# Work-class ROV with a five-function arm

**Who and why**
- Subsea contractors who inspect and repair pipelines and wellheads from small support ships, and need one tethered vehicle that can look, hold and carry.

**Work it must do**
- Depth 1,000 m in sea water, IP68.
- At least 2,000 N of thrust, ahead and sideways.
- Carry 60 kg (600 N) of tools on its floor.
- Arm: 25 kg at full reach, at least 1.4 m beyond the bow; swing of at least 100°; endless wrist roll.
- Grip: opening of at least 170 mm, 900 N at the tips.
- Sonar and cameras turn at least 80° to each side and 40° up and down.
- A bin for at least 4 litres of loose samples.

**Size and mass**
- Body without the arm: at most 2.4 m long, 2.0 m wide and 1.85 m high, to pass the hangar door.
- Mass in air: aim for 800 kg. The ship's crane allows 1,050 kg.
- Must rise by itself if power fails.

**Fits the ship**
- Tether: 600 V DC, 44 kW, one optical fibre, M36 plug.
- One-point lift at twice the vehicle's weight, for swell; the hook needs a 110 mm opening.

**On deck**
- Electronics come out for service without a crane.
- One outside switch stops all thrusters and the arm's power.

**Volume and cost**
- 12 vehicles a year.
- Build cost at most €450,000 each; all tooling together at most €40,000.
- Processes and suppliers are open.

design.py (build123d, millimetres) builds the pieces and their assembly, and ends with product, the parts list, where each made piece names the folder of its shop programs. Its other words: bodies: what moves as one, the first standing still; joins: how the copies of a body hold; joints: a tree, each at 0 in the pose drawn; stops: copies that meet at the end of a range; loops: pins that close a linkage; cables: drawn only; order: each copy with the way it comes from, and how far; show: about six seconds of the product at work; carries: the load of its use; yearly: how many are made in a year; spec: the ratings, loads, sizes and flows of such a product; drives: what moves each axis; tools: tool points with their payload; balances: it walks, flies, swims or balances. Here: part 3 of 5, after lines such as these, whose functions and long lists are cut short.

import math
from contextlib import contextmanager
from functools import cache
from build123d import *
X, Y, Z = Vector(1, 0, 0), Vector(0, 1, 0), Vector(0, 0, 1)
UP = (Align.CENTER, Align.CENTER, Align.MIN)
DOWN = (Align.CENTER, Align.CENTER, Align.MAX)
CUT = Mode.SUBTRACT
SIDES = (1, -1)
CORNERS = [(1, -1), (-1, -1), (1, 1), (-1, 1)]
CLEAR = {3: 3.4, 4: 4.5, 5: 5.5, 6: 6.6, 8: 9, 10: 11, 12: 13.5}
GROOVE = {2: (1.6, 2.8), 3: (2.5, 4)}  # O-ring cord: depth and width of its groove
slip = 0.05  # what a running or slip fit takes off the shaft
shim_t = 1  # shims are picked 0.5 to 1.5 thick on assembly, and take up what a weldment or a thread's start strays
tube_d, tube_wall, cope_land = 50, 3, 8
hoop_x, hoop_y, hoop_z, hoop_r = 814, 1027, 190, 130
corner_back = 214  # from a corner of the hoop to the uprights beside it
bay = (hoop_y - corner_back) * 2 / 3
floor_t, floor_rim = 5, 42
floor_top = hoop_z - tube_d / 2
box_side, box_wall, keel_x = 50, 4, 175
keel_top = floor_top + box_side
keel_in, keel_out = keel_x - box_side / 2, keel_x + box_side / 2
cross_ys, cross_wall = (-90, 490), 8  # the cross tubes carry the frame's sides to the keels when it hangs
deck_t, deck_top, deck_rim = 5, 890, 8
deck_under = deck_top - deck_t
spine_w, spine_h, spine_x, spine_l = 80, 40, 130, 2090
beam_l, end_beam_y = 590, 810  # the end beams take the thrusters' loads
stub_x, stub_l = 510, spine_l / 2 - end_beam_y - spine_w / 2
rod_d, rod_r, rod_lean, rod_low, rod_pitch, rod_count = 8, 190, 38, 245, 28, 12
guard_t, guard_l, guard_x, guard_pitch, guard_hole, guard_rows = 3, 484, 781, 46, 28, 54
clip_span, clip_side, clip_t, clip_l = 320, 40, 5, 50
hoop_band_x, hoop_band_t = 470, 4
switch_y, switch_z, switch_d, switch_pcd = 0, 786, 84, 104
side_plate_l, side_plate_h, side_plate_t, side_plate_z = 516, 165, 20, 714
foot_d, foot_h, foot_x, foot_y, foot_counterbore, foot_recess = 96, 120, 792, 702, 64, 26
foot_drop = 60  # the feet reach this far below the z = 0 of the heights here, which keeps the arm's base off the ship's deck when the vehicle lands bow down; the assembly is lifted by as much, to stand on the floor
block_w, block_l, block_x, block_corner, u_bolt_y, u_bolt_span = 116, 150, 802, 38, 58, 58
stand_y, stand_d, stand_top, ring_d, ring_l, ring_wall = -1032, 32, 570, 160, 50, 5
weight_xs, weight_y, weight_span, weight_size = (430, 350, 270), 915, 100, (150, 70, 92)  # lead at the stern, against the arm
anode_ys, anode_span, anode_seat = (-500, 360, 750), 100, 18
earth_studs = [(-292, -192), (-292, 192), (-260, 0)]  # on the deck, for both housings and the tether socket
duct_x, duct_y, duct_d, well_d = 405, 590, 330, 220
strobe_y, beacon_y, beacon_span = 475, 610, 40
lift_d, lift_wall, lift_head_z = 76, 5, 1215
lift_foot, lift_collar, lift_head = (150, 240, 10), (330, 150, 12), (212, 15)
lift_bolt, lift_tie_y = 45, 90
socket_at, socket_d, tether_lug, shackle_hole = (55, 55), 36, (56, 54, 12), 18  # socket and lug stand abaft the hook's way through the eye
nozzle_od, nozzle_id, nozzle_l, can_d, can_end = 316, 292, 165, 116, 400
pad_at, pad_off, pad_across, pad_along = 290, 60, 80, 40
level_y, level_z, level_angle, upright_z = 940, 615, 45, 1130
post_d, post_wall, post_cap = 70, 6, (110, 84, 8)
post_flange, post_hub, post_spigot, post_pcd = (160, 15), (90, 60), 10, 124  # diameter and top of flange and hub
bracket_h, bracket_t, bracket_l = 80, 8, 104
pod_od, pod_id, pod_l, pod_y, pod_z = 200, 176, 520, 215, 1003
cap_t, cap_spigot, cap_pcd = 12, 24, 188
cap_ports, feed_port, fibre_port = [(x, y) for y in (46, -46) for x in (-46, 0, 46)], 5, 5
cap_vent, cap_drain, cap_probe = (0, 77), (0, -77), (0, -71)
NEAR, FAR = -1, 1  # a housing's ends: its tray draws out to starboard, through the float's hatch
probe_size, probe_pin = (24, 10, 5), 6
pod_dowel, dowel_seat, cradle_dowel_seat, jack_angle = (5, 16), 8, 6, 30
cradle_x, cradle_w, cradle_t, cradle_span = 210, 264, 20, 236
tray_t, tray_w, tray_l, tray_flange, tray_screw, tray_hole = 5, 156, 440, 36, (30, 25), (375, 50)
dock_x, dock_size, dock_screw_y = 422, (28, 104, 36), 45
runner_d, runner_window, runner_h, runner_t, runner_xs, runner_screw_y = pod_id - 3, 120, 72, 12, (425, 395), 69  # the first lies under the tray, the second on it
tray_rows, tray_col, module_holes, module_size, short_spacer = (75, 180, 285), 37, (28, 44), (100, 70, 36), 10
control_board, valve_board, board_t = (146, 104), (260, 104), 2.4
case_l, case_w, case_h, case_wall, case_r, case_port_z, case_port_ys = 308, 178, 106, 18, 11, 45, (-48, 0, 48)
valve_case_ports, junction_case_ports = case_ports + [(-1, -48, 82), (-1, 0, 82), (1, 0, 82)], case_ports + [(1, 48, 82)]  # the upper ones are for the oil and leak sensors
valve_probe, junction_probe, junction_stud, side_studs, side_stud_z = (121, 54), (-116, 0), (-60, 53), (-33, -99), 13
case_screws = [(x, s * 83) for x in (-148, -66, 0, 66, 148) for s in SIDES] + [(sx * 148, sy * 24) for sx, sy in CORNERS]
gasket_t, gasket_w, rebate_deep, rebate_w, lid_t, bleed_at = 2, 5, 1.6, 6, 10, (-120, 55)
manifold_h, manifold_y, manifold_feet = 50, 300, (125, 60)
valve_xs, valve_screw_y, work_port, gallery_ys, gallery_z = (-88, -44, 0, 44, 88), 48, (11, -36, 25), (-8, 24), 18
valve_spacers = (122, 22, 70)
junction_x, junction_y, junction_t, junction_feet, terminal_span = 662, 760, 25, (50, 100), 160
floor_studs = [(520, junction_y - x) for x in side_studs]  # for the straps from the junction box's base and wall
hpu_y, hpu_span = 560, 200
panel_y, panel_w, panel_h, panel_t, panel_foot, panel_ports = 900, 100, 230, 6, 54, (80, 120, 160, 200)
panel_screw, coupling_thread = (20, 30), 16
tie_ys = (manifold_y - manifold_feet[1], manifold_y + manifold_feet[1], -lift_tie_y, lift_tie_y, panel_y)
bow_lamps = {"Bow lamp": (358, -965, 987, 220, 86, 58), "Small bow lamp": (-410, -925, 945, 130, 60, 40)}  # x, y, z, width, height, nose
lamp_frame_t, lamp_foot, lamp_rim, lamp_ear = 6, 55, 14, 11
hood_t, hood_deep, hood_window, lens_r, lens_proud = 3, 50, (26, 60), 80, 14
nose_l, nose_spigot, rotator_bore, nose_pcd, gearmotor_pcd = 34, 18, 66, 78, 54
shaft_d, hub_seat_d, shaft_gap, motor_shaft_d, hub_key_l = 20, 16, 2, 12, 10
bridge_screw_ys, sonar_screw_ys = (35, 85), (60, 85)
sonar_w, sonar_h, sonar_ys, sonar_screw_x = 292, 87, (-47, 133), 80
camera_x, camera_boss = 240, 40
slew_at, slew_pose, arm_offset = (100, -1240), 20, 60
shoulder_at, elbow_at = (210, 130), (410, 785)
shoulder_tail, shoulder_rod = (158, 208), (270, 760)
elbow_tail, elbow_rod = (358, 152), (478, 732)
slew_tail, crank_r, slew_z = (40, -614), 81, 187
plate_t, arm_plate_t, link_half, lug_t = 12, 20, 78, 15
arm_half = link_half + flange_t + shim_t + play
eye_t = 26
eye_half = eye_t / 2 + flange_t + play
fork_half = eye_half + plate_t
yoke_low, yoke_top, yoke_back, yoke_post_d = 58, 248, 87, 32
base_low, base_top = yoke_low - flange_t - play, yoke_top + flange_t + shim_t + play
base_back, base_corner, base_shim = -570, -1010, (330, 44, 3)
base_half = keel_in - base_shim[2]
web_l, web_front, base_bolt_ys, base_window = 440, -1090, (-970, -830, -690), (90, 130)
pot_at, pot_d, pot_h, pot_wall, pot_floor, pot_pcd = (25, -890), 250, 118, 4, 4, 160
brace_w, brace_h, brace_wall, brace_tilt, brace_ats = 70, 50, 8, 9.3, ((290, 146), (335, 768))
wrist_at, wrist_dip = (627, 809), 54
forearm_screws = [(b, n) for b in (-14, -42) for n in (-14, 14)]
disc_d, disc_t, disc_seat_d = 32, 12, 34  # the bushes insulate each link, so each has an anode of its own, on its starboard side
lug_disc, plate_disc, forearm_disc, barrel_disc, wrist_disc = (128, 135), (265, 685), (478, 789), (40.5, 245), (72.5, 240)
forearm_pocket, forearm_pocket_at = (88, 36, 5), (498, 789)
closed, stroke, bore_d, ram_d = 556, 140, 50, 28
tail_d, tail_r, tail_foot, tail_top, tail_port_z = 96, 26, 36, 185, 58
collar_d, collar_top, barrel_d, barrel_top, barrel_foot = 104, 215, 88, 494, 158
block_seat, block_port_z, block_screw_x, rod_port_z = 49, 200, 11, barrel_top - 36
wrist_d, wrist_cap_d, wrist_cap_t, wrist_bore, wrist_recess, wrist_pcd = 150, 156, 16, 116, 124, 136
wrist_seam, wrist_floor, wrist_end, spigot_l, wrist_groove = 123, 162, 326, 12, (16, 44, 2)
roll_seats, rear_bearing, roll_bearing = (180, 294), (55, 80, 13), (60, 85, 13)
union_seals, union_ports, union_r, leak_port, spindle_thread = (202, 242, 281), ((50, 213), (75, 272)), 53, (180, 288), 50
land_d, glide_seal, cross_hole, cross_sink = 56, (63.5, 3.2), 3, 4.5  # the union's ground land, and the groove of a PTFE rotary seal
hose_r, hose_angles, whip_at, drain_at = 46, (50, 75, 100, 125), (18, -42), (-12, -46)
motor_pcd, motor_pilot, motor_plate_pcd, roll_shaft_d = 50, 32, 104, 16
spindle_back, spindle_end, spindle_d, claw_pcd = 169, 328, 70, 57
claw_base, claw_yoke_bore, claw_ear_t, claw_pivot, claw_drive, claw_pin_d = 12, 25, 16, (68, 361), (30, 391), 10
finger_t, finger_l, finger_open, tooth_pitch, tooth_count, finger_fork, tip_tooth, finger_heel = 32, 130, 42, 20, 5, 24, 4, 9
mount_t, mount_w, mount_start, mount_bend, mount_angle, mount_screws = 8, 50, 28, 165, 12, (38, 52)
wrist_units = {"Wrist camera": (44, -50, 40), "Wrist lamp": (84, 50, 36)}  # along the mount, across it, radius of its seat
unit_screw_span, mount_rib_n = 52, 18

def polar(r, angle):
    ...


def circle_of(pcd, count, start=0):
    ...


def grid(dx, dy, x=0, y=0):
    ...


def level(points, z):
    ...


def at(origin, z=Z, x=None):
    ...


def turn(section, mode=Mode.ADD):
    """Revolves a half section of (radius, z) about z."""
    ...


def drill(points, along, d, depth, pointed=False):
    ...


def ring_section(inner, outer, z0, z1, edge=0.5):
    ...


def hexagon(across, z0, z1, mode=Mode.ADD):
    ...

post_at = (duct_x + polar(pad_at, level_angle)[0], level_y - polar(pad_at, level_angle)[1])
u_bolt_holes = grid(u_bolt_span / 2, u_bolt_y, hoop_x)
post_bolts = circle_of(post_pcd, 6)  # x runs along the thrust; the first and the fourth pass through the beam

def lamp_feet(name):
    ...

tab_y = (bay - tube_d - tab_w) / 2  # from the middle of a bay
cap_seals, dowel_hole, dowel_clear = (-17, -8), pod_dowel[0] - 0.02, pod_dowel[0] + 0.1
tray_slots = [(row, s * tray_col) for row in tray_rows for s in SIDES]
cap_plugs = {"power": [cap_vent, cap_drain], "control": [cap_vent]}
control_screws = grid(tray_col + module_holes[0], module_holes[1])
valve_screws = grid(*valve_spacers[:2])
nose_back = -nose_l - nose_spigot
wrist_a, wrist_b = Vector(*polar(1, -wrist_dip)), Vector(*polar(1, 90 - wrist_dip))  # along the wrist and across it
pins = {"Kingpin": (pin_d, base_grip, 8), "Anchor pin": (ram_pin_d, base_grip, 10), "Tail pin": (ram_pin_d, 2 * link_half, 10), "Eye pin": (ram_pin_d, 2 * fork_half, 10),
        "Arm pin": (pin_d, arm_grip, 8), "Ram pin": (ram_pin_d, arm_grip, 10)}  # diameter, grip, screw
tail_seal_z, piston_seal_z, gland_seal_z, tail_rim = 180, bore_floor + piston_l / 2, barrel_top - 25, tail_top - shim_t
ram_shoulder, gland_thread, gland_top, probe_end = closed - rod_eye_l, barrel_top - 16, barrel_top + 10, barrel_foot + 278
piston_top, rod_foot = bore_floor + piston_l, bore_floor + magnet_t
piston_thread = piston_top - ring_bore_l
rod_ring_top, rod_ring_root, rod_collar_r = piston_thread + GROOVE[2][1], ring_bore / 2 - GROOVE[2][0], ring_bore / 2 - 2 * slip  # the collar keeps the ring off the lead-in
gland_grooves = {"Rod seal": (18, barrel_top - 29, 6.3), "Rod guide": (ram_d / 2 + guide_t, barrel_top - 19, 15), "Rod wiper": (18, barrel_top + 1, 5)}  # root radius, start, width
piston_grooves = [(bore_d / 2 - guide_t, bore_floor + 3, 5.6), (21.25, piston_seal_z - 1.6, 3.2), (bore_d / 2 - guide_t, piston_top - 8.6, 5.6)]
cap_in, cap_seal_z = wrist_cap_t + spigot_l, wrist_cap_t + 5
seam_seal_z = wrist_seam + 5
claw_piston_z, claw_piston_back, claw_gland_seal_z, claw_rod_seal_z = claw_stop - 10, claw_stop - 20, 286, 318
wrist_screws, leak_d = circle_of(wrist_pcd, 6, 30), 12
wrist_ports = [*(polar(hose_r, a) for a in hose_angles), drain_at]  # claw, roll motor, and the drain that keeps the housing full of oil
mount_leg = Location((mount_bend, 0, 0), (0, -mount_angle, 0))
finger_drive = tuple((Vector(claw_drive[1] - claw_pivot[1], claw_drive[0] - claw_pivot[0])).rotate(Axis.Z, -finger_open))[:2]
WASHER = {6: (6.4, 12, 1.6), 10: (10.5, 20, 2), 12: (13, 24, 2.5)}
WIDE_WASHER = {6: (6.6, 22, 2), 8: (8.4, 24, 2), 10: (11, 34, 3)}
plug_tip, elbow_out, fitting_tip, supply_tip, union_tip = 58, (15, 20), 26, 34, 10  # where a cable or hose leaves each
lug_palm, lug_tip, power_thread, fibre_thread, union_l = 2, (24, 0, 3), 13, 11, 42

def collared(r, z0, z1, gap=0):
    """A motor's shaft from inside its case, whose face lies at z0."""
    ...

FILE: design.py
def u_bolt():
    r, leg = u_bolt_span / 2, hoop_z - foot_h + 13
    with BuildPart() as bolt:
        with BuildLine() as line:
            Line((-r, -leg), (-r, 0))
            ThreePointArc((-r, 0), (0, r), (r, 0))
            Line((r, 0), (r, -leg))
        with BuildSketch(Plane((-r, -leg, 0), z_dir=Y)):
            Circle(4)
        sweep(path=line.wire())
    return bolt.part


def unit(size, through=(), clear=0, tapped=(), thread=0, corner=4):
    """A box-shaped unit that stands on z = 0, with its bolt holes."""
    with BuildPart() as box:
        with BuildSketch():
            RectangleRounded(*size[:2], corner)
        extrude(amount=size[2])
        if through:
            drill(level(through, 0), Z, clear, size[2])
        if tapped:
            drill(level(tapped, 0), Z, thread, 18)
    return box.part


def upright_can(section, span):
    """A round unit that stands on two M8 screws."""
    with BuildPart() as can:
        turn(section)
        drill([(s * span / 2, 0, 0) for s in SIDES], Z, 8, 18)
    return can.part


thruster_lead, compensator_tails = (0, 45, can_end + 20), [(95, 0, z) for z in (110, 148, 186, 227)]  # three hoses, and the level sensor's lead


def thruster_body():
    """Nozzle, struts and motor; z runs from the nozzle's mouth to the motor's tail, the pad faces -y."""
    inner, outer = nozzle_id / 2, nozzle_od / 2
    with BuildPart() as body:
        with BuildSketch(Plane.XZ):
            with BuildLine():
                Polyline((outer - 2, 0), (outer, 3), (outer - 4, nozzle_l), (outer - 7, nozzle_l), (inner, 100), (inner, 40))
                ThreePointArc((inner, 40), (inner + 1.6, 18), (outer - 5, 0))
                Line((outer - 5, 0), (outer - 2, 0))
            make_face()
        revolve(axis=Axis.Z)
        turn([(0, 96), (34, 96), (can_d / 2 - 6, 130), (can_d / 2 - 6, 190), (can_d / 2, 195), (can_d / 2, can_end - 30), (can_d / 2 - 3, can_end - 28), (can_d / 2 - 3, can_end - 6), (can_d / 2 - 9, can_end), (0, can_end)])
        with BuildSketch(Plane.XY.offset(118)):
            with PolarLocations(96, 4, 45):
                Rectangle(110, 6)
        extrude(amount=36)
        with Locations((0, -pad_off, pad_at)):
            Box(104, 40, 64, align=(Align.CENTER, Align.MIN, Align.CENTER))
        drill([(x, -pad_off, z) for x, z in grid(pad_across / 2, pad_along / 2, 0, pad_at)], Y, 8, 16)
        with Locations((0, 0, can_end)):
            Cylinder(14, 32, align=UP)
        with Locations(at((0, 0, 215), X)):  # the plugs at which it is filled with oil
            Cylinder(10, can_d + 10)
        with Locations(at((0, 0, thruster_lead[2]), Y)):
            Cylinder(10, thruster_lead[1], align=UP)
    return body.part


def propeller():
    with BuildPart() as blade:
        for r, chord, pitch in ((18, 50, 50), (85, 88, 27), (nozzle_id / 2 - 10, 88, 18)):
            with BuildSketch(Plane.YZ.offset(r)):
                with Locations((0, 66)):
                    Polygon((-chord / 2, 0), (-chord / 4, -2), (chord / 2, 0), (-chord / 4, 4), align=None, rotation=pitch)
        loft()
    with BuildPart() as screw:
        turn([(0, 4), (14, 4), (20, 10), (20, 26), (32, 34), (32, 95.5), (12, 95.5), (12, 96), (0, 96)])
        with PolarLocations(0, 4):
            add(blade.part)
    return screw.part


hpu_foot = 10
hpu_tails = {"return": at((225, -100, 100), -Y), "pressure": at((255, -100, 100), -Y), "reservoir": at((225, 100, 100), Y), "motor": Pos(-200, 0, 225)}


def power_unit():
    """Motor, pump, filter and reservoir on two feet; x along the motor."""
    with BuildPart() as hpu:
        with Locations(at((-280, 0, 100), X)):
            Cylinder(85, 340, align=UP)
        with Locations(at((60, 0, 100), X)):
            Cylinder(70, 220, align=UP)
        for s in SIDES:
            with Locations((s * keel_x, 0, 0)):
                Box(box_side, hpu_span + 36, hpu_foot, align=UP)
                Box(box_side, 90, 50, align=UP)
        with Locations((110, 0, 160)):
            Cylinder(32, 80, align=UP)
        with Locations(at((280, 0, 100), X)):  # the pump's cover
            Cylinder(36, 10, align=UP)
            with PolarLocations(54, 6):
                Cylinder(6, 6, align=UP)
        with Locations(*hpu_tails.values()):
            Cylinder(11, 50, align=DOWN)
        drill(level(grid(keel_x, hpu_span / 2), 0), Z, CLEAR[10], hpu_foot)
    return hpu.part


def compensator():
    with BuildPart() as can:
        add(upright_can([(0, 0), (78, 0), (78, 24), (70, 24), (70, 215), (78, 215), (78, 240), (10, 246), (10, 265), (0, 265)], 2 * junction_feet[0]))
        with Locations(*[at(tail, (-tail[0], 0, 0)) for tail in compensator_tails]):
            Cylinder(7, 30, align=UP)
    return can.part


def valve_station():
    """Proportional valve on a relief and check sandwich."""
    with BuildPart() as valve:
        Box(36, 124, 28, align=UP)
        Box(36, 108, 62, align=UP)
        with Locations(at((0, -62, 45), Y)):
            Cylinder(15, 124, align=UP)
        drill([(0, s * valve_screw_y, 0) for s in SIDES], Z, CLEAR[5], 62)
    return valve.part


def anode():
    with BuildPart() as bar:
        with BuildSketch():
            RectangleRounded(150, 38, 10)
        extrude(amount=26)
        drill([(s * anode_span / 2, 0, 0) for s in SIDES], Z, CLEAR[8], 26)
        drill([(s * anode_span / 2, 0, anode_seat) for s in SIDES], Z, 16, 26)
    return bar.part


def leak_probe():
    """Two bare pins toward -y; its lead leaves toward +y."""
    with BuildPart() as block:
        add(unit(probe_size, [(0, 0)], CLEAR[4], corner=2))
        with Locations(*[at((s * 7, -probe_size[1] / 2, 2), -Y) for s in SIDES]):
            Cylinder(1, probe_pin, align=UP)
    return block.part


def isolator():
    """The body lies behind z = 0, the paddle stands out through the guard."""
    with BuildPart() as switch:
        turn([(0, -110), (9, -110), (9, -80), (48, -80), (48, -16), (62, -16), (62, 0), (41, 0), (41, 18), (34, 18), (34, 8), (0, 8)])
        with Locations((0, 0, 8)):
            Box(12, 62, 26, align=UP)
        drill(level(circle_of(switch_pcd, 4, 45), 0), -Z, 6, 15)
    return switch.part


def beacon():
    high = 1425 - deck_top
    with BuildPart() as can:
        add(upright_can([(0, 0), (40, 0), (40, 400), (24, 402), (24, high - 16), (18, high - 8), (0, high - 8)], beacon_span))
        with PolarLocations(35, 4, 20):
            with Locations((0, 0, 398)):
                Cylinder(2, high - 401, align=UP)
        for top in (high - 62, high):
            turn(ring_section(65, 75, top - 4, top, 1))
    return can.part


def strobe():
    """Its lens lies under a crown on six posts."""
    high = 1345 - deck_top
    with BuildPart() as can:
        add(upright_can([(0, 0), (45, 0), (45, high - 20), (34, high - 20), (32, high - 12), (22, high - 6), (0, high - 4)], beacon_span))
        with PolarLocations(41, 6):
            with Locations((0, 0, high - 21)):
                Cylinder(3, 18, align=UP)
        turn(ring_section(72, 90, high - 5, high, 1))
    return can.part


lamp_tip, sonar_tip, camera_tip, camera_boss_z = 59, (0, 117, -24), 14, 17


def bow_lamp(name):
    """z = 0 is the shoulder that lies behind its frame; the window faces +z."""
    x, y, z, w, h, nose = bow_lamps[name]
    with BuildPart() as lamp:
        with BuildSketch():
            RectangleRounded(w, h, 25)
        extrude(amount=nose + lamp_frame_t)
        fillet(lamp.edges().group_by(Axis.Z)[-1], 8)
        with BuildSketch(Plane.XY.offset(nose + lamp_frame_t)):
            RectangleRounded(w - 36, h - 30, 10)
        extrude(amount=-2, mode=CUT)
        with BuildSketch(Plane.XY.offset(nose + lamp_frame_t - 2)):  # the brow over its window
            with Locations((0, h / 2 - 24)):
                SlotOverall(w - 40, 16)
        extrude(amount=8)
        if name == "Bow lamp":  # its lens bulges under the brow
            with BuildSketch(Plane.XZ.offset(h / 2 - 15)):
                with Locations((0, nose + lamp_frame_t + lens_proud - lens_r)):
                    Circle(lens_r)
                split(bisect_by=Plane.XZ.offset(-nose), keep=Keep.BOTTOM)
            extrude(amount=-h / 2 + 5)
        with BuildSketch():
            RectangleRounded(w + 6, h + 6, 25)
            with Locations((0, h / 2)):
                RectangleRounded(w / 2 + 20, 4 * lamp_ear - 2, 6)
        extrude(amount=-16)
        with BuildSketch():
            RectangleRounded(w - 10, h - 6, 22)
        extrude(amount=-45)
        with Locations((0, 12 - h / 2, -lamp_tip)):
            Cylinder(7, 14, align=UP)
        drill([(s * w / 4, h / 2 + lamp_ear, 0) for s in SIDES], -Z, 6, 15)
    return lamp.part


def sonar():
    """Stands on z = 0, and looks toward -y."""
    with BuildPart() as head:
        with BuildSketch(Plane.XZ.offset(-sonar_ys[0])):
            with Locations((0, sonar_h / 2)):
                SlotOverall(sonar_w, sonar_h)
        extrude(amount=sonar_ys[0] - sonar_ys[1])
        fillet(head.edges().group_by(Axis.Y)[0] + head.edges().group_by(Axis.Y)[-1], 4)
        with BuildSketch(Plane.XZ.offset(-sonar_ys[0])):
            with Locations((0, sonar_h / 2)):
                SlotOverall(sonar_w - 36, sonar_h - 26)
        extrude(amount=-2, mode=CUT)
        with Locations(sonar_tip):
            Cylinder(9, -sonar_tip[2], align=UP)
        drill(level([(s * sonar_screw_x, y) for s in SIDES for y in sonar_screw_ys], 0), Z, 6, 12)
    return head.part


camera_section = [(0, 0), (35, 0), (38, 3), (38, 68), (47, 80), (47, 152), (45, 155), (39, 155), (37, 152), (14, 152), (10, 155), (0, 156)]
whip = [(0, -plug_tip), (5, -plug_tip), (6, -44), (11, -14), (11, 0), (0, 0)]


def head_camera():
    """Looks along +z; its boss faces -x and its lead leaves at the back."""
    with BuildPart() as camera:
        turn(camera_section)
        with Locations(at((-camera_boss, 0, camera_boss_z), X)):
            Cylinder(13, 12, align=UP)
        Cylinder(7, camera_tip, align=DOWN)
        drill([(-camera_boss, 0, camera_boss_z)], X, 8, 15)
    return camera.part


def wrist_unit(section):
    with BuildPart() as can:
        turn(section)
        turn(whip)
        rim, front = max(section, key=lambda p: (p[0] > 30, p[1]))
        with Locations((0, 0, front)):
            with PolarLocations(rim, 4, 45):  # spanner notches in the bezel
                Box(16, 8, 5, mode=CUT)
        drill([(s * unit_screw_span / 2, 0, 0) for s in SIDES], Z, 5, 13)
    return can.part


def gearmotor_case():
    with BuildPart() as case:
        turn([(0, nose_back), (18, nose_back), (18, nose_back + 2), (20.95, nose_back + 2), (20.95, nose_back), (32, nose_back), (32, nose_back - 6), (22, nose_back - 6), (22, nose_back - 120), (0, nose_back - 120)])
        drill(level(circle_of(gearmotor_pcd, 4), nose_back), -Z, CLEAR[4], 6)
        turn(collared(motor_shaft_d / 2, nose_back, nose_back, slip), CUT)
    return case.part


motor_face, motor_port_z = wrist_floor - plate_t, 122


def roll_motor_case():
    with BuildPart() as motor:
        turn([(0, 38), (15, 38), (15, 46), (30, 46), (30, 100), (31.5, 100), (31.5, motor_face), ((motor_pilot - slip) / 2, motor_face), ((motor_pilot - slip) / 2, motor_face + 4), (0, motor_face + 4)])
        for angle in hose_angles[2:]:
            with Locations(at((*polar(25, angle), motor_port_z + 6), Vector(*polar(1, angle)))):
                Cylinder(6, hose_r - 20, align=UP)
        drill(level(circle_of(motor_pcd, 3), motor_face), -Z, 6, 15)
        turn(collared(roll_shaft_d / 2, motor_face + 4, motor_face + 4, slip), CUT)
    return motor.part


block_zs, hose_tail = (80, 250), (13, -64, 66)


def check_block():
    """In the cylinder's coordinates: two hose tails toward the tail, one pipe toward the gland."""
    with BuildPart() as block:
        with Locations((0, -block_seat, block_zs[0])):
            Box(40, 30, block_zs[1] - block_zs[0], align=(Align.CENTER, Align.MAX, Align.MIN))
        chamfer(block.edges().filter_by(Axis.Z), 2)
        with Locations(*[(s * hose_tail[0], *hose_tail[1:]) for s in SIDES]):
            Cylinder(4.5, block_zs[0] - hose_tail[2], align=UP)
        drill([(s * block_screw_x, -block_seat, block_port_z) for s in SIDES], -Y, CLEAR[5], 30)
    return block.part


def transducer():
    with BuildPart() as probe:
        turn([(0, -70), (17, -70), (17, -2), (9, -2), (9, 14), (4, 14), (4, probe_end - barrel_foot), (0, probe_end - barrel_foot)])
        hexagon(38, -10, 0)
    return probe.part


# ================================================================ assembly: each call of fit() places copies and is a step of the order
# Nuts have a nylon lock; tapped threads, the piston's and the rod eye's too, go in with thread locker, which also keeps steel from aluminium.
places, members, plans, joins = {}, {"frame": []}, [[]], []


def xyz(v):
    return [round(c, 5) for c in v]


def on_feet(p):
    """A point of the vehicle as it stands on the floor."""
    return xyz(Vector(p) + Z * foot_drop)


def step(names, way, travel, then=()):
    """then: further straight moves on its way out."""
    if then:
        return {"put": names, "path": [xyz(Vector(way) * travel), *map(xyz, then)]}
    return {"put": names, "from": xyz(way), "travel": travel}


def turned_by(place, way):
    return (place * Pos(way)).position - place.position


def put(name, place, body):
    places.setdefault(name, []).append(Pos(0, 0, foot_drop) * place)
    copy = f"{name}-{len(places[name])}"
    members.setdefault(body, []).append(copy)
    return copy

def fit(name, spots, body="frame", way=Z, travel=60, world=None, to=(), by="weld", then=(), singly=False):
    """way: where each copy comes from, in its own coordinates; world: the same in the vehicle's. to, by: what it is joined to, and how."""
    copies, ways = [], {}
    for spot in spots if isinstance(spots, list) else [spots]:
        copies.append(put(name, spot, body))
        ways.setdefault(tuple(round(v, 5) for v in (world or turned_by(spot, way))), []).append(copies[-1])
    plans[-1] += [step(batch, d, travel, then) for d, names in ways.items() for batch in ([[n] for n in names] if singly else [names])]
    joins.extend([copy, other, by] for copy in copies for other in ([to] if isinstance(to, str) else to))
    return copies if isinstance(spots, list) else copies[0]


def fit_pair(names, spot, bodies, way, travel, then=()):
    """The fixed and the moving part of one bought unit."""
    copies = [put(name, spot, body) for name, body in zip(names, bodies)]
    plans[-1].append(step(copies, turned_by(spot, way), travel, then))
    return copies


@contextmanager
def group(name, way, travel, then=()):
    """Is built aside, and comes in from way."""
    plans.append([])
    yield
    steps = plans.pop()
    plans[-1] += [{"group": name, "steps": steps}, step(["@" + name], way, travel, then)]


def screws(d, length, frame, points, way=Z, body="frame", **how):
    return fit(f"Screw M{d}x{length}", [frame * at(p, way) for p in points], body, travel=length + 2, **how)


def washed_screws(d, length, frame, points, way=Z):
    """Screws that bear on plastic, each on a washer."""
    fit(f"Washer M{d}", [frame * at(p, way) for p in points], travel=80)
    screws(d, length, frame, [Vector(p) + way * WASHER[d][2] for p in points], way)


def nuts(d, frame, points, way, travel=25, **how):
    return fit(f"Nut M{d}", [frame * at(p, way) for p in points], travel=travel, **how)


def seal(bore, cord, frame, z, body="frame", way=Z, travel=40):
    return fit(f"O-ring {bore}x{cord}", frame * Pos(0, 0, z), body, way, travel)


def retain(spot, body, d=8):
    """Washer and screw on the end of a pin; spot lies on the face outside it."""
    fit(f"Wide washer M{d}", spot, body, travel=10)
    fit(f"Button screw M{d}x{max(16, 2 * d)}", spot * Pos(0, 0, WIDE_WASHER[d][2]), body, travel=2 * d + 8)


def earth_stud(spot, then=()):
    """A lug under a screw of its own, on bare metal; gives the way out of its barrel."""
    fit("Earth lug", spot, travel=10, then=then)
    screws(6, 8, spot, [(0, 0, lug_palm)], then=then)
    return spot * at(lug_tip, X)


def disc_anode(spot, body):
    """Screwed down on bare metal."""
    fit("Disc anode", spot, body, travel=15)
    screws(6, 20, spot, [(0, 0, disc_t)], Z, body)


def probe(spot):
    """Gives the way out of its lead."""
    fit("Leak probe", spot, travel=15)
    screws(4, 12, spot, [(0, 0, probe_size[2])])
    return spot * at((0, probe_size[1] / 2, probe_size[2] / 2), Y)


def bushes(frame, half, body, seats, name="Bush"):
    """Two flanged bushes on the z axis of frame."""
    return [fit(name, frame * at((0, 0, s * half), s * Z), body, travel=16, to=seat, by="press") for s, seat in zip(SIDES, seats)]


def pin(name, frame, body):
    """A headed pin whose middle is frame's origin; it comes in from +z."""
    _, grip, screw = pins[name]
    copy = fit(name, frame * Pos(0, 0, grip / 2), body, travel=grip + 5)
    retain(frame * at((0, 0, -grip / 2), -Z), body, screw)
    return copy


def point(frame, *xyz):
    return (frame * Pos(*xyz)).position


HERE = Location()

# ---------------------------------------------------------------- frame, welded in a jig from the floor up
floors = [fit("Floor", Pos(0, 0, floor_top - floor_t))]
keels = [fit("Keel", at((keel_x, hoop_y, hoop_z), -Y, Z), world=Z, to=floors[0])]
ties = [fit(name, at((0, y, hoop_z), X, Z), world=Z, to=keels[0]) for name, y in zip(["Valve tie"] * 2 + ["Lift tie"] * 2 + ["Panel tie"], tie_ys)]
keels.append(fit("Keel", at((-keel_x, hoop_y, hoop_z), -Y, Z), world=-X, to=ties))
floors.append(fit("Floor", Location((0, 0, floor_top), (0, 180, 0)), world=-Z, to=keels[1]))
for bar, y, name, x in zip(ties, tie_ys, ["Small crush tube"] * 2 + ["Crush tube"] * 2 + ["Small crush tube"], [manifold_feet[0]] * 2 + [lift_bolt] * 2 + [panel_screw[1]]):
    fit(name, [Pos(s * x, y, floor_top) for s in SIDES], to=bar)
uprights = {}
post_feet = {s: at((s * post_at[0], -post_at[1], floor_top), Z, Vector(s, 1, 0)) for s in SIDES}
anode_bolt_ys = [y + k * anode_span / 2 for y in anode_ys for k in SIDES]
for s, keel, floor in zip(SIDES, keels, floors):
    fit("Crush tube", [Pos(s * keel_x, hpu_y + k * hpu_span / 2, floor_top) for k in SIDES] + [at((s * keel_in, y, hoop_z), s * X) for y in base_bolt_ys], to=keel)
    fit("Small crush tube", [at((s * keel_in, y, hoop_z), s * X) for y in anode_bolt_ys], to=keel)
    cross = fit("Cross tube", [at((s * hoop_x, y, hoop_z), -s * X, Z) for y in cross_ys], world=Z, to=keel)
    hoop = fit("Base hoop", at((0, 0, hoop_z), s * Z, s * X), world=s * X, travel=900, to=[keel, floor, *cross])
    for k in (-1.5, -0.5, 0.5, 1.5):
        uprights[s, k] = fit("Upright", at((s * hoop_x, k * bay, hoop_z), Z, -s * X), to=hoop)
    for e in SIDES:
        uprights[s, e] = fit("Upright", at((s * (hoop_x - corner_back), e * hoop_y, hoop_z), Z, -e * Y), to=hoop)
    fit("Guard saddle", [at((s * hoop_x, k * bay + e * clip_span / 2, hoop_z), -s * Y, s * X) for k in (-1, 0, 1) for e in SIDES], world=Z, to=hoop)
    fit("Hoop band", at((s * hoop_band_x, -hoop_y, hoop_z), X, Y), world=Z, to=hoop)
    beam = fit("Post beam", post_feet[s] * at((0, 0, -floor_t - spine_h / 2), X, Z), world=-Z, to=floor)
    fit("Short crush tube", [post_feet[s] * Pos(*p, -floor_t - spine_h) for p in post_bolts[::3]], way=-Z, to=beam)
    for e in SIDES:
        middle = (s * (hoop_x - corner_back / 2), e * (hoop_y - corner_back / 2))
        fit("Grille rod", [at((*middle, rod_low + k * rod_pitch), Z, Vector(e, -s, 0)) for k in range(rod_count)], way=Y, travel=100, to=[uprights[s, e], uprights[s, 1.5 * e]])
    for k, e in ((-1.5, -1), (-0.5, 1)):
        fit("Plate tab", at((s * (hoop_x + tube_d / 4), -bay + e * tab_y, side_plate_z), Z, s * X), way=X, to=uprights[s, k])
joins.append(["Base hoop-1", "Base hoop-2", "weld"])
stand = fit("Ring stand", at((-keel_x, stand_y, stand_top + ring_d / 2), -Z, X), world=Z, to=keels[1])
fit("Tool ring", at((-keel_x, stand_y, stand_top + ring_d / 2), Y), world=Z, to=stand)

beam_z = deck_under - spine_h / 2
with group("top frame", Z, 300):
    decks = [fit("Port deck", Pos(0, 0, deck_under)), fit("Starboard deck", Pos(0, 0, deck_under), way=-X, to="Port deck-1")]
    for s, plate in zip(SIDES, decks):
        fit("Top hoop", at((0, 0, deck_top + tube_d / 2), s * Z, s * X), world=Z, to=plate)
        spine = fit("Spine", at((s * spine_x, 0, beam_z), Y, Z), world=-Z, to=plate)
        fit("Short crush tube", [Pos(s * spine_x, e * lift_bolt, deck_under - spine_h) for e in SIDES], way=-Z, to=spine)
        for e in SIDES:
            _, beam = fit("Beam", [at((s * (spine_x + spine_w / 2), e * y, beam_z), s * X, Z) for y in (bay / 2, end_beam_y)], world=-Z, to=[plate, spine])
            fit("Deck stub", at((s * stub_x, e * spine_l / 2, beam_z), -e * Y, Z), world=-Z, to=[plate, beam])
            if e > 0:
                stub = fit("Deck stub", at((s * post_at[0], end_beam_y - spine_w / 2, beam_z), -Y, Z), world=-Z, to=[plate, beam])
            arm = fit("Bracket arm", at((s * duct_x, e * (duct_y + pad_off + bracket_t), deck_under - box_side / 2), e * Y, Z), world=-Z, to=[plate, beam])
            fit("Thruster bracket", at((s * duct_x, e * (duct_y + pad_off), deck_under), e * Y, e * X), world=-Z, to=[plate, arm])
        fit("Guard clip", [at((s * guard_x, k * bay + e * clip_span / 2, deck_under), -s * Y, -Z) for k in (0, 1) for e in SIDES], world=-Z, to=plate)
        hanger = fit("Thruster hanger", at((s * post_at[0], post_at[1], deck_under - spine_h), -Z, X), to=stub)
        fit("Post cap", at((s * post_at[0], post_at[1], level_z + pad_off + post_cap[2]), -Z, Vector(s, 1, 0)), to=hanger)
joins += [["Top hoop-1", "Top hoop-2", "weld"]] + [[copy, decks[s < 0], "weld"] for (s, _), copy in uprights.items()]

# ---------------------------------------------------------------- thruster posts, feet, anodes, trim weights and lift post
post_screws = ((post_bolts[::3], 80, floor_t + spine_h), (post_bolts[1::3] + post_bolts[2::3], 35, floor_t))  # places, length, what lies under the flange
for s, foot in post_feet.items():
    with group(f"post {s}", Z, 130, [Vector(-200 * s, 0, 0), Y * -600]):
        flange = fit("Post foot", foot)
        post = fit("Thruster post", foot * Pos(0, 0, post_hub[1]), to=flange)
        fit("Post cap", at((s * post_at[0], -post_at[1], level_z - pad_off - post_cap[2]), Z, Vector(s, -1, 0)), to=post)
        for points, length, _ in post_screws:
            screws(10, length, foot, level(points, post_flange[1]), singly=True)
    for points, _, under in post_screws:
        nuts(10, foot, level(points, -under), -Z)
for s, e in CORNERS:
    with group(f"foot {s} {e}", -Z, 60):
        fit("Foot block", at((s * block_x, e * foot_y, foot_h), Z, s * X))
        fit("Foot", Pos(s * foot_x, e * foot_y, -foot_drop), way=-Z)
        washed_screws(12, 140, HERE, [(s * foot_x, e * foot_y, foot_counterbore - foot_drop)], -Z)
    fit("U-bolt", [at((s * hoop_x, e * foot_y + k * u_bolt_y, hoop_z), -Y, X) for k in SIDES], way=Y, travel=120)
    nuts(8, HERE, [(s * x, e * foot_y + y, foot_h) for x, y in u_bolt_holes], -Z)
for s in SIDES:
    for x in weight_xs:
        fit("Trim weight", at((s * x, weight_y, floor_top), Z, Y), travel=120, then=[Y * 400])
        screws(8, 20, HERE, [(s * x, weight_y + k * weight_span / 2, floor_top - floor_t) for k in SIDES], -Z)
    fit("Anode", [at((s * keel_out, y, hoop_z), s * X, Y) for y in anode_ys], travel=40, then=[Z * 300, Y * 1700])
    screws(8, 80, HERE, [(s * (keel_out + anode_seat), y, hoop_z) for y in anode_bolt_ys], s * X, then=[X * 20 * s, Z * 300, Y * 1700])
    nuts(8, HERE, [(s * keel_in, y, hoop_z) for y in anode_bolt_ys], -s * X)

with group("lift post", Z, 800):
    fit("Lift foot", Pos(0, 0, keel_top))
    fit("Lift post", Pos(0, 0, keel_top + lift_foot[2]), to="Lift foot-1")
    fit("Lift collar", Pos(0, 0, deck_top), travel=320, to="Lift post-1")
    fit("Lift head", Pos(0, 0, lift_head_z), to="Lift post-1")
    fit("Lifting eye", at((0, 0, lift_head_z), X, Y), way=Y, to="Lift head-1")
    fit("Tether lug", at((-socket_at[0] - tether_lug[2] / 2, socket_at[1] - 15, lift_head_z + lift_head[1]), X, Y), way=Y, to="Lift head-1")
    fit("Tether socket", Pos(*socket_at, lift_head_z + lift_head[1]))
    fit("Socket nut", at((*socket_at, lift_head_z), -Z), travel=30)
for points, top, under in ((grid(lift_bolt, lift_tie_y), keel_top + lift_foot[2], floor_top), (grid(spine_x, lift_bolt), deck_top + lift_collar[2], deck_under - spine_h)):
    screws(12, 80, HERE, level(points, top))
    nuts(12, HERE, level(points, under), -Z)
deck_lugs = [earth_stud(at((x, y, deck_top), Z, -X)) for x, y in earth_studs]
floor_lugs = [earth_stud(at((x, y, floor_top), Z, Y), [Z * 150]) for x, y in floor_studs]


# ---------------------------------------------------------------- hydraulic supply, valve pack and junction box
def close_case(frame, wall, spots, kinds):
    """Gaskets, wall and lid on frame's z = 0; gives the place of each of its ports."""
    squeeze = (gasket_t - rebate_deep) / 2
    fit("Case gasket", frame * Pos(0, 0, -squeeze), travel=110)
    fit(wall, frame, travel=120)
    ports = [frame * at((s * case_l / 2, y, z), s * X) for s, y, z in spots]
    for kind, port in zip(kinds, ports):
        fit(kind, port, travel=15)
    fit("Case gasket", frame * Pos(0, 0, case_h - rebate_deep - squeeze))
    fit("Case lid", frame * Pos(0, 0, case_h))
    screws(6, 130, frame, level(case_screws, case_h + lid_t))
    fit("Port plug", frame * Pos(*bleed_at, case_h + lid_t), travel=15)
    return ports


manifold = Pos(0, manifold_y, keel_top)
valve_deck = manifold * Pos(0, 0, manifold_h)
work_ports = [manifold * at((x + s * work_port[0], -case_w / 2, work_port[2]), -Y) for x in valve_xs for s in (-1, 1)]
supply_ports = [manifold * at((s * case_l / 2, y, gallery_z), s * X) for s in SIDES for y in gallery_ys]
with group("valve pack", Z, 20, [Y * 1100]):
    fit("Manifold", manifold)
    fit("Valve station", [valve_deck * Pos(x, 0, 0) for x in valve_xs])
    screws(5, 70, valve_deck, [(x, s * valve_screw_y, 62) for x in valve_xs for s in SIDES])
    valve_leak = probe(valve_deck * Pos(*valve_probe))
    fit("Long spacer", [valve_deck * Pos(x, y, 0) for x, y in valve_screws])
    fit("Valve board", valve_deck * Pos(0, 0, valve_spacers[2]))
    screws(4, 8, valve_deck, level(valve_screws, valve_spacers[2] + board_t))
    valve_ports = close_case(valve_deck, "Valve case", valve_case_ports, ["Connector"] * 5 + ["Hose fitting"] + ["Connector"] * 3)
    fit("Hose fitting", work_ports, travel=15)
    fit("Supply fitting", supply_ports, travel=15)
screws(8, 65, manifold, level(grid(*manifold_feet), -box_side), -Z)

hpu = Pos(0, hpu_y, keel_top)
fit("Power unit", hpu, travel=200)
screws(10, 80, hpu, level(grid(keel_x, hpu_span / 2), -box_side - floor_t), -Z)
nuts(10, hpu, level(grid(keel_x, hpu_span / 2), hpu_foot), Z, then=[Z * 100])

junction = at((junction_x, junction_y, floor_top), Z, -Y)
with group("junction box", Z, 130, [X * -250, Y * 600]):
    fit("Junction base", junction)
    fit("Terminal block", junction * Pos(0, 0, junction_t))
    screws(6, 50, junction, [(s * terminal_span / 2, 0, junction_t + 40) for s in SIDES])
    junction_leak = probe(junction * Pos(*junction_probe, junction_t))
    core_lug = earth_stud(junction * Pos(*junction_stud, junction_t))
    junction_ports = close_case(junction * Pos(0, 0, junction_t), "Junction case", junction_case_ports,
                                ["Power connector"] * 2 + ["Fibre connector", "Hose fitting", "Port plug", "Hose fitting", "Connector"])
    junction_lugs = [earth_stud(junction * at((x, -case_w / 2, z + side_stud_z), -Y, -X)) for x, z in zip(side_studs, (0, junction_t))]
compensators = [Pos(-junction_x, junction_y + s * junction_feet[1], floor_top) for s in (-1, 1)]
fit("Compensator", compensators, travel=130, then=[X * 250, Y * 600])
screws(8, 20, HERE, level([p for s in SIDES for p in grid(*junction_feet, s * junction_x, junction_y)], floor_top - floor_t), -Z)

panel = at((0, panel_y + panel_foot - panel_screw[0], keel_top), Z, -Y)
fit("Fill panel", panel)
screws(8, 70, panel, [(panel_foot - panel_screw[0], s * panel_screw[1], panel_t) for s in SIDES], then=[Y * -100], singly=True)
nuts(8, panel, [(panel_foot - panel_screw[0], s * panel_screw[1], -box_side) for s in SIDES], -Z)
fit("Quick coupling", [panel * at((0, 0, z), -X) for z in panel_ports], travel=20)
fit("Coupling nut", [panel * at((panel_t, 0, z), X) for z in panel_ports], travel=20, then=[X * 100])

# ---------------------------------------------------------------- thrusters
thrusters = {}
for s, e in ((-1, -1), (1, -1), (-1, 1), (1, 1)):
    corner = ("bow" if e < 0 else "stern") + (" port" if s > 0 else " starboard")
    tail = Vector(s * polar(1, level_angle)[0], -e * polar(1, level_angle)[1], 0)
    thrusters[corner + " level"] = at((s * duct_x, e * level_y, level_z), tail, -e * Z.cross(tail))
    thrusters[corner + " upright"] = at((s * duct_x, e * duct_y, upright_z), -Z, e * X)
thruster_parts = {}
for name, spot in thrusters.items():
    way = (-Z, 100, [X * 40, Y * 130, X * 620, Y * -800]) if name == "bow starboard level" else (-Z, 520)  # round the tool ring
    thruster_parts[name] = fit_pair(("Thruster", "Propeller"), spot, ("frame", name), *way)
    aside = [turned_by(spot, -Y) * 15, Z * (-100 if name.startswith("bow") else -350)] if name.endswith("upright") else [Z * 100] * name.startswith("stern")
    screws(8, 20, spot, [(x, -pad_off - bracket_t, z) for x, z in grid(pad_across / 2, pad_along / 2, 0, pad_at)], -Y, then=aside, singly=True)

# ---------------------------------------------------------------- pressure housings, in the float's hollow
pod_caps, pod_ports, pod_leaks, trays, pod_lugs = {}, {}, {}, {}, []
cap_ring = round(pod_id - 2 * GROOVE[3][0])


def module(name, tray, slot, under=False):
    spot = tray * (Location((*slot, 0), (180, 0, 0)) if under else Pos(*slot, tray_t))
    fit(name, spot, travel=45)
    screws(4, 40, spot, [(s * module_holes[1], s * module_holes[0], module_size[2]) for s in SIDES])
    return spot


modules = {}
for pod, e in (("control", -1), ("power", 1)):
    clamps = [at((s * cradle_x, e * pod_y, pod_z), X, Y) for s in SIDES]
    fit("Cradle", [c * Rot(0, 0, 180) * Pos(0, 0, -cradle_t / 2) for c in clamps], world=Z)
    with group(pod + " housing", Z, 120):
        axis = at((0, e * pod_y, pod_z), X, Y)
        tube = fit("Housing tube", axis)
        dowels = [at((0, cap_pcd / 2, s * (pod_l / 2 - dowel_seat)), s * Z) for s in SIDES] + [at((0, cradle_dowel_seat - pod_od / 2, cradle_x), -Y)]
        fit("Dowel 5x16", [axis * spot for spot in dowels], travel=12, to=tube, by="press")
        for s in SIDES:
            cap = pod_caps[pod, s] = at((s * pod_l / 2, e * pod_y, pod_z), s * X, s * Y)
            with group(f"{pod} cap {s}", s * X, 520 if s == NEAR else 40):
                fit(pod.capitalize() + " cap" if s == NEAR else "Housing cap", cap)
                for z in cap_seals[::-1]:
                    seal(cap_ring, 3, cap, z, way=-Z)
                pod_ports[pod, s] = [cap * Pos(x, y, cap_t) for x, y in cap_ports]
                others = {("power", NEAR): {feed_port: "Power connector"}, ("control", NEAR): {fibre_port: "Fibre connector"}, ("control", FAR): {0: "Depth sensor"}}.get((pod, s), {})
                for k, port in enumerate(pod_ports[pod, s]):
                    fit(others.get(k, "Connector"), port, travel=15)
                if s == FAR:
                    pod_leaks[pod] = probe(cap * at((*cap_probe, -cap_spigot), -Z, -X))
                else:
                    fit("Port plug", [cap * Pos(*p, cap_t) for p in cap_plugs[pod]], travel=15)
                    pod_lugs.append(earth_stud(cap * at((0, 0, cap_t), Z, e * X)))
                    tray = trays[pod] = cap * at((0, -tray_t / 2, -cap_spigot), Y, -Z)
                    fit("Tray", tray, way=X)
                    screws(6, 16, tray, [(tray_t, k * tray_screw[0], tray_screw[1]) for k in SIDES], X)
                    for x, up in zip(runner_xs, (-1, 1)):
                        runner = tray * at((x - runner_t / 2, 0, (1 + up) * tray_t / 2), X, up * Y)
                        fit("Tray runner", runner, way=Y, travel=20)
                        screws(4, 16, runner, [(k * runner_screw_y, -tray_t, runner_t / 2) for k in SIDES], -Y)
                    fit("Tray socket", tray * Pos(dock_x, 0, tray_t), travel=45)
                    screws(4, 40, tray, [(dock_x, k * dock_screw_y, tray_t + dock_size[2]) for k in SIDES])
                    if pod == "power":
                        modules["drives"] = [module("Thruster drive", tray, slot, under) for under in (False, True) for slot in tray_slots[:4]]
                        modules["contactor"] = module("Contactor", tray, tray_slots[4])
                        modules["fuses"] = module("Fuse block", tray, tray_slots[5])
                        modules["pump"] = module("Pump contactor", tray, tray_slots[5], under=True)
                    else:
                        for name, slot in zip(("Converter", "Multiplexer", "Inertial unit"), tray_slots):
                            modules[name] = module(name, tray, slot)
                        board = modules["board"] = tray * Location((tray_rows[2], 0, tray_t + short_spacer), (0, 0, 90))
                        fit("Short spacer", [board * Pos(x, y, -short_spacer) for x, y in control_screws])
                        fit("Control board", board)
                        screws(4, 8, board, level(control_screws, board_t))
            screws(6, 35, cap, level(circle_of(cap_pcd, 6), cap_t))  # they catch before the first ring bites
    fit("Cradle", [c * Pos(0, 0, -cradle_t / 2) for c in clamps], world=Z, travel=120)
    bolts = grid(cradle_x, cradle_span / 2, 0, e * pod_y)
    washed_screws(10, 250, HERE, level(bolts, 2 * pod_z - deck_top))
    nuts(10, HERE, level(bolts, deck_under), -Z, then=[Z * -80], singly=True)

lamp_places = {}
for name, frame_name in zip(bow_lamps, ("Lamp frame", "Small lamp frame")):
    x, y, z, w, h, nose = bow_lamps[name]
    with group(frame_name.lower(), Z, 60):
        frame = fit(frame_name, at((x, y, deck_top), Z, Y))
        if name == "Bow lamp":
            fit("Lamp hood", at((x, y - hood_deep / 2, z + h / 2 + 2 * lamp_ear - 1), -Z, X), world=-Y, to=frame)
    screws(6, 12, HERE, level(lamp_feet(name), deck_top + lamp_frame_t))
    lamp = lamp_places[name] = at((x, y + lamp_frame_t, z), -Y, X)
    fit(name, lamp, way=-Z, travel=80)
    screws(6, 16, lamp, [(s * w / 4, h / 2 + lamp_ear, lamp_frame_t) for s in SIDES])
fit("Strobe", Pos(0, strobe_y, deck_top))
fit("Transponder", Pos(0, beacon_y, deck_top))
screws(8, 20, HERE, [(s * beacon_span / 2, y, deck_under) for y in (strobe_y, beacon_y) for s in SIDES], -Z)

# ---------------------------------------------------------------- arm
yoke = Location((*slew_at, 0), (0, 0, -90 - slew_pose))
side = yoke * Pos(0, -arm_offset, 0) * Rot(90, 0, 0)
across = turned_by(side, Z)
wrist = side * at((*wrist_at, 0), wrist_a, wrist_b)
crank_pin = point(yoke, 0, -crank_r, slew_z)
cylinders = {}


def cylinder(name, tail, eye, pin_axis):
    """Builds one cylinder between its two pins."""
    along = (eye - tail).normalized()
    out = (eye - tail).length - closed
    spot = at(tail, along, pin_axis)
    moved = spot * Pos(0, 0, out)
    barrel_body, rod_body = name + " barrel", name + " rod"
    barrel = fit("Cylinder barrel", spot, barrel_body)
    seal(73, 2, spot, tail_seal_z, barrel_body, -Z)
    fit("Stroke transducer", spot * Pos(0, 0, barrel_foot), barrel_body, -Z, 290)
    with group(name + " piston", along, 240):
        rod = fit("Piston rod", moved, rod_body)
        seal(17, 2, moved, (piston_thread + rod_ring_top) / 2, rod_body, -Z)
        piston = fit("Piston", moved, rod_body, -Z)
        fit("Position magnet", moved * at((0, 0, rod_foot), -Z), rod_body, travel=12, to=rod, by="glue")
        for ring_name, (_, z, _), way in zip(("Piston guide", "Piston seal", "Piston guide"), piston_grooves, (-Z, -Z, Z)):
            fit(ring_name, moved * Pos(0, 0, z + 0.05), rod_body, way, 40 if way.Z < 0 else 15)
    with group(name + " gland", along, 140):
        gland = fit("Cylinder gland", spot, barrel_body)
        seal(45, 3, spot, gland_seal_z, barrel_body, -Z)
        for ring_name, way in (("Rod guide", Z), ("Rod seal", -Z), ("Rod wiper", Z)):
            fit(ring_name, spot * Pos(0, 0, gland_grooves[ring_name][1]), barrel_body, way, 40)
    fit("Tail shim", spot * Pos(0, 0, tail_rim), barrel_body, -Z, 110)
    foot = fit("Cylinder tail", spot, barrel_body, -Z, 120)
    head = fit("Rod eye", moved * at((0, 0, closed), X, Y), rod_body, Y, 30)
    bushes(spot * at((0, 0, 0), X), eye_t / 2, barrel_body, [foot] * 2, "Ram bush")
    bushes(moved * at((0, 0, closed), X), eye_t / 2, rod_body, [head] * 2, "Ram bush")
    disc_anode(spot * at((barrel_disc[0], 0, barrel_disc[1]), X), barrel_body)
    fit("Check block", spot, barrel_body, -Y)
    screws(5, 40, spot, [(s * block_screw_x, -block_seat - 30, block_port_z) for s in SIDES], -Y, barrel_body)
    fit("Pipe elbow", spot * at((0, 2 - barrel_d / 2, rod_port_z), -Y, -Z), barrel_body, travel=15)
    fit("Elbow connector", spot * at((0, 2 - tail_d / 2, tail_port_z), -Y, -Z), barrel_body, travel=15)
    cylinders[name] = dict(spot=spot, tail=tail, eye=eye, axis=pin_axis, along=along, out=out, barrel=barrel, rod=rod, piston=piston, gland=gland)


def on_side(uz, n=0):
    return side * Pos(*uz, n)


def finger_place(s):
    return wrist * Rot(0, 0, 90 - 90 * s) * at((claw_pivot[0], 0, claw_pivot[1]), Y, Z) * Rot(0, 0, finger_open)


def build_wrist():
    forward = turned_by(wrist, Z)
    housing = fit("Bearing housing", wrist, "forearm")
    for z in union_seals:
        fit("Rotary seal", wrist * Pos(0, 0, z - glide_seal[1] / 2 + 0.05), "forearm", travel=130)
    disc_anode(wrist * at((0, *wrist_disc), Y), "forearm")
    fit("Sealing plug", [wrist * at((*polar(wrist_d / 2 - 1, angle), z), Vector(*polar(1, angle))) for angle, z in (*union_ports, leak_port)], "forearm", travel=12)
    with group("spindle", forward, 170):
        spindle = fit("Spindle", wrist, "claw")
        front = fit_pair(("Roll bearing inner", "Roll bearing outer"), wrist * Pos(0, 0, roll_seats[1]), ("claw", "forearm"), -Z, 150)
    rear = fit_pair(("Rear bearing inner", "Rear bearing outer"), wrist * Pos(0, 0, roll_seats[0]), ("claw", "forearm"), -Z, 80)
    for inner, outer in (front, rear):
        joins.extend([[inner, spindle, "press"], [outer, housing, "press"]])
    fit("Bearing nut", wrist * Pos(0, 0, spindle_back), "claw", -Z)
    fit("Roll seal", wrist * Pos(0, 0, wrist_end - 9), "forearm", travel=90, to=housing, by="press")
    with group("roll motor", -forward, 80):
        fit("Motor plate", wrist * Pos(0, 0, motor_face), "forearm")
        motor = fit_pair(("Roll motor", "Roll motor shaft"), wrist, ("forearm", "claw"), -Z, 60)
        screws(6, 25, wrist, level(circle_of(motor_pcd, 3), wrist_floor), Z, "forearm")
    screws(6, 25, wrist, level(circle_of(motor_plate_pcd, 3, 30), motor_face), -Z, "forearm")
    fit("Hose fitting", [wrist * at((*polar(union_r, angle), wrist_floor), -Z) for angle, _ in union_ports], "forearm")
    with group("motor housing", -forward, 120):
        fit("Motor housing", wrist, "forearm")
        seal(121, 2, wrist, seam_seal_z, "forearm")
    with group("claw cylinder", forward, 110):
        ears = fit("Claw yoke", wrist * Pos(0, 0, spindle_end), "claw")
        fit("Claw bush", [wrist * at((s * claw_pivot[0], 0, claw_pivot[1]), Y) for s in SIDES], "claw", -Z, 20, to=ears, by="press")
        with group("claw gland", -forward, 20):
            fit("Claw gland", wrist, "claw")
            seal(37, 3, wrist, claw_gland_seal_z, "claw", -Z)
            seal(23, 2, wrist, claw_rod_seal_z, "claw")
        fit("Crosshead", wrist, "claw rod", travel=120)
        with group("claw piston", -forward, 30):
            fit("Claw piston", wrist, "claw rod")
            seal(35, 3, wrist, claw_piston_z, "claw rod", -Z)
    screws(6, 16, wrist, level(circle_of(claw_pcd, 4, 45), spindle_end + claw_base - 6.5), Z, "claw")
    for s, body in zip(SIDES, ("upper finger", "lower finger")):
        fit("Claw slipper", wrist * at((s * claw_drive[0], 0, claw_drive[1]), Y, s * X), body.replace("finger", "slipper"), X, 30)
        finger = fit("Finger", finger_place(s), body, world=forward, travel=80)
        fit("Dowel 10x32", [finger_place(s) * Pos(*p, -finger_t / 2) for p in ((0, 0), finger_drive)], body, travel=40, to=finger, by="press")
    return motor


with group("arm", -Y, 560):
    lower = fit("Base plate", Pos(0, 0, base_low - plate_t))
    webs = [fit("Base web", at((base_half - plate_t, web_front, 0), X, Y), world=Z, to=lower), fit("Base web", at((plate_t - base_half, base_back, 0), -X, -Y), world=Z, to=lower)]
    fit("Base plate", Pos(0, 0, base_top), to=webs)
    with group("sample pot", Z, 60):
        fit("Sample pot", Pos(*pot_at, base_top + plate_t))
        fit("Pot floor", Pos(*pot_at, base_top + plate_t), way=-Z, to="Sample pot-1")
    screws(6, 16, Pos(*pot_at, 0), level(circle_of(pot_pcd, 4, 45), base_top + plate_t + pot_floor))
    with group("yoke", -Y, 760):
        low_deck = fit("Yoke deck", yoke * Pos(0, 0, yoke_low), "yoke")
        post = fit("Yoke post", yoke, "yoke", to=low_deck)
        cranks = [fit("Slew crank", yoke * Pos(0, 0, z), "yoke", travel=100, to=post) for z in (slew_z - fork_half, slew_z + eye_half)]
        top_deck = fit("Yoke deck", yoke * Pos(0, 0, yoke_top - plate_t), "yoke", to=post)
        wall = fit("Yoke wall", yoke * at((yoke_back, -arm_offset, 0), X, Y), "yoke", to=[low_deck, *cranks, top_deck])
        lugs = fit("Yoke lug", [side * Pos(0, 0, n) for n in (link_half - lug_t, -link_half)], "yoke", X, to=wall)
        bushes(yoke * Pos(0, 0, (yoke_low + yoke_top) / 2), (yoke_top - yoke_low) / 2, "yoke", (top_deck, low_deck))
        bushes(on_side(shoulder_at), link_half, "yoke", lugs)
        disc_anode(on_side(lug_disc, link_half), "yoke")
        with group("slew cylinder", (Vector(*slew_tail, slew_z) - crank_pin).normalized(), 80):
            cylinder("slew", Vector(*slew_tail, slew_z), crank_pin, -Z)
        pin("Eye pin", at(crank_pin, -Z), "yoke")
    fit("Slew sleeve", Pos(*slew_tail, base_low), way=Y, travel=80)
    fit("Short sleeve", Pos(*slew_tail, slew_z + eye_half), way=Y, travel=80)
    fit("Ram shim", Pos(*slew_tail, base_top - shim_t), way=Y, travel=80)
    fit("Pivot shim", Pos(*slew_at, base_top - shim_t), way=X, travel=80)
    for name, xy, way in (("Kingpin", slew_at, -Z), ("Anchor pin", slew_tail, Z)):  # the kingpin's flat head lies below, to clear the ship's deck
        pin(name, at((*xy, (base_low + base_top) / 2), way), "frame")

    with group("shoulder cylinder", turned_by(side, (Vector(shoulder_rod) - Vector(shoulder_tail)).normalized()), 100):
        cylinder("shoulder", on_side(shoulder_tail).position, on_side(shoulder_rod).position, across)
    fit("Short sleeve", [on_side(shoulder_tail, n) for n in (eye_half, lug_t - link_half)], "yoke", X, 100)
    pin("Tail pin", on_side(shoulder_tail) * Rot(180, 0, 0), "yoke")
    ahead = turned_by(side, X)
    with group("upper arm", ahead, 300):
        near_plate = fit("Arm plate", side * Pos(0, 0, -arm_half - arm_plate_t), "upper arm")
        braces = fit("Arm brace", [on_side(p) * Rot(0, 0, brace_tilt) for p in brace_ats], "upper arm", to=near_plate)
        fit("Arm plate", side * Pos(0, 0, arm_half), "upper arm", to=braces)
        disc_anode(on_side(plate_disc, arm_half + arm_plate_t), "upper arm")

    def pin_upper_arm(pivot, pivot_way, ram, ram_way):
        """The pins go in from the far side, through shims at a link's pivot and sleeves at a cylinder's eye."""
        fit("Pivot shim", [on_side(pivot, n) for n in (arm_half - shim_t, -arm_half)], "upper arm", pivot_way, 60)
        pin("Arm pin", on_side(pivot), "upper arm")
        fit("Long sleeve", [on_side(ram, n) for n in (eye_half, -arm_half)], "upper arm", ram_way, 70)
        pin("Ram pin", on_side(ram), "upper arm")

    pin_upper_arm(shoulder_at, -Y, shoulder_rod, -X)
    with group("forearm", ahead, 250):
        forearm = fit("Forearm", side, "forearm")
        hub = fit("Elbow hub", on_side(elbow_at), "forearm", travel=120, to=forearm, by="press")
        bushes(on_side(elbow_at), link_half, "forearm", [hub] * 2)
        disc_anode(on_side(forearm_disc, fork_half - forearm_pocket[2]), "forearm")
        fit("Wrist cap", wrist, "forearm")
        fit("Bonded seal", [wrist * Pos(b, n, cap_in) for b, n in forearm_screws], "forearm", travel=10)
        screws(8, 45, wrist, level(forearm_screws, cap_in + 1), Z, "forearm")
        seal(113, 2, wrist, cap_seal_z, "forearm")
        fit("Bulkhead union", [wrist * at((*p, 0), -Z) for p in wrist_ports], "forearm", travel=union_l + 2)
        fit("Connector", wrist * at((*whip_at, 0), -Z), "forearm", travel=15)
        with group("wrist", turned_by(wrist, Z), 40):
            roll_motor = build_wrist()
        screws(6, 140, wrist, level(wrist_screws, 0), -Z, "forearm")
        mount = wrist * Pos(0, 0, -mount_t)
        wrist_spots = {name: mount * mount_leg * Pos(u, n, mount_t) for name, (u, n, r) in wrist_units.items()}
        with group("camera mount", turned_by(wrist, X), 100):
            fit("Camera mount", mount, "forearm")
            fit("Mount rib", [wrist * at((0, s * mount_rib_n + mount_t / 2, 0), -Y, X) for s in SIDES], "forearm", Y, to="Camera mount-1")
            for name, spot in wrist_spots.items():
                fit(name, spot, "forearm", travel=70)
                screws(5, 20, spot, [(s * unit_screw_span / 2, 0, -mount_t) for s in SIDES], -Z, "forearm")
        screws(6, 20, mount, [(b, 0, 0) for b in mount_screws], -Z, "forearm")
        with group("elbow cylinder", turned_by(side, (Vector(elbow_tail) - Vector(elbow_rod)).normalized()), 80):
            cylinder("elbow", on_side(elbow_tail).position, on_side(elbow_rod).position, across)
        pin("Eye pin", on_side(elbow_rod) * Rot(180, 0, 0), "forearm")
    pin_upper_arm(elbow_at, Y, elbow_tail, X)

for s in SIDES:
    fit("Base shim", at((s * base_half, base_bolt_ys[1], hoop_z), s * X, Y), world=-Z, travel=180)
    screws(12, 80, HERE, [(s * keel_out, y, hoop_z) for y in base_bolt_ys], s * X, then=[Z * 80, Y * -500])
    nuts(12, HERE, [(s * (base_half - plate_t), y, hoop_z) for y in base_bolt_ys], -s * X, then=[Z * -70, Y * 2100])
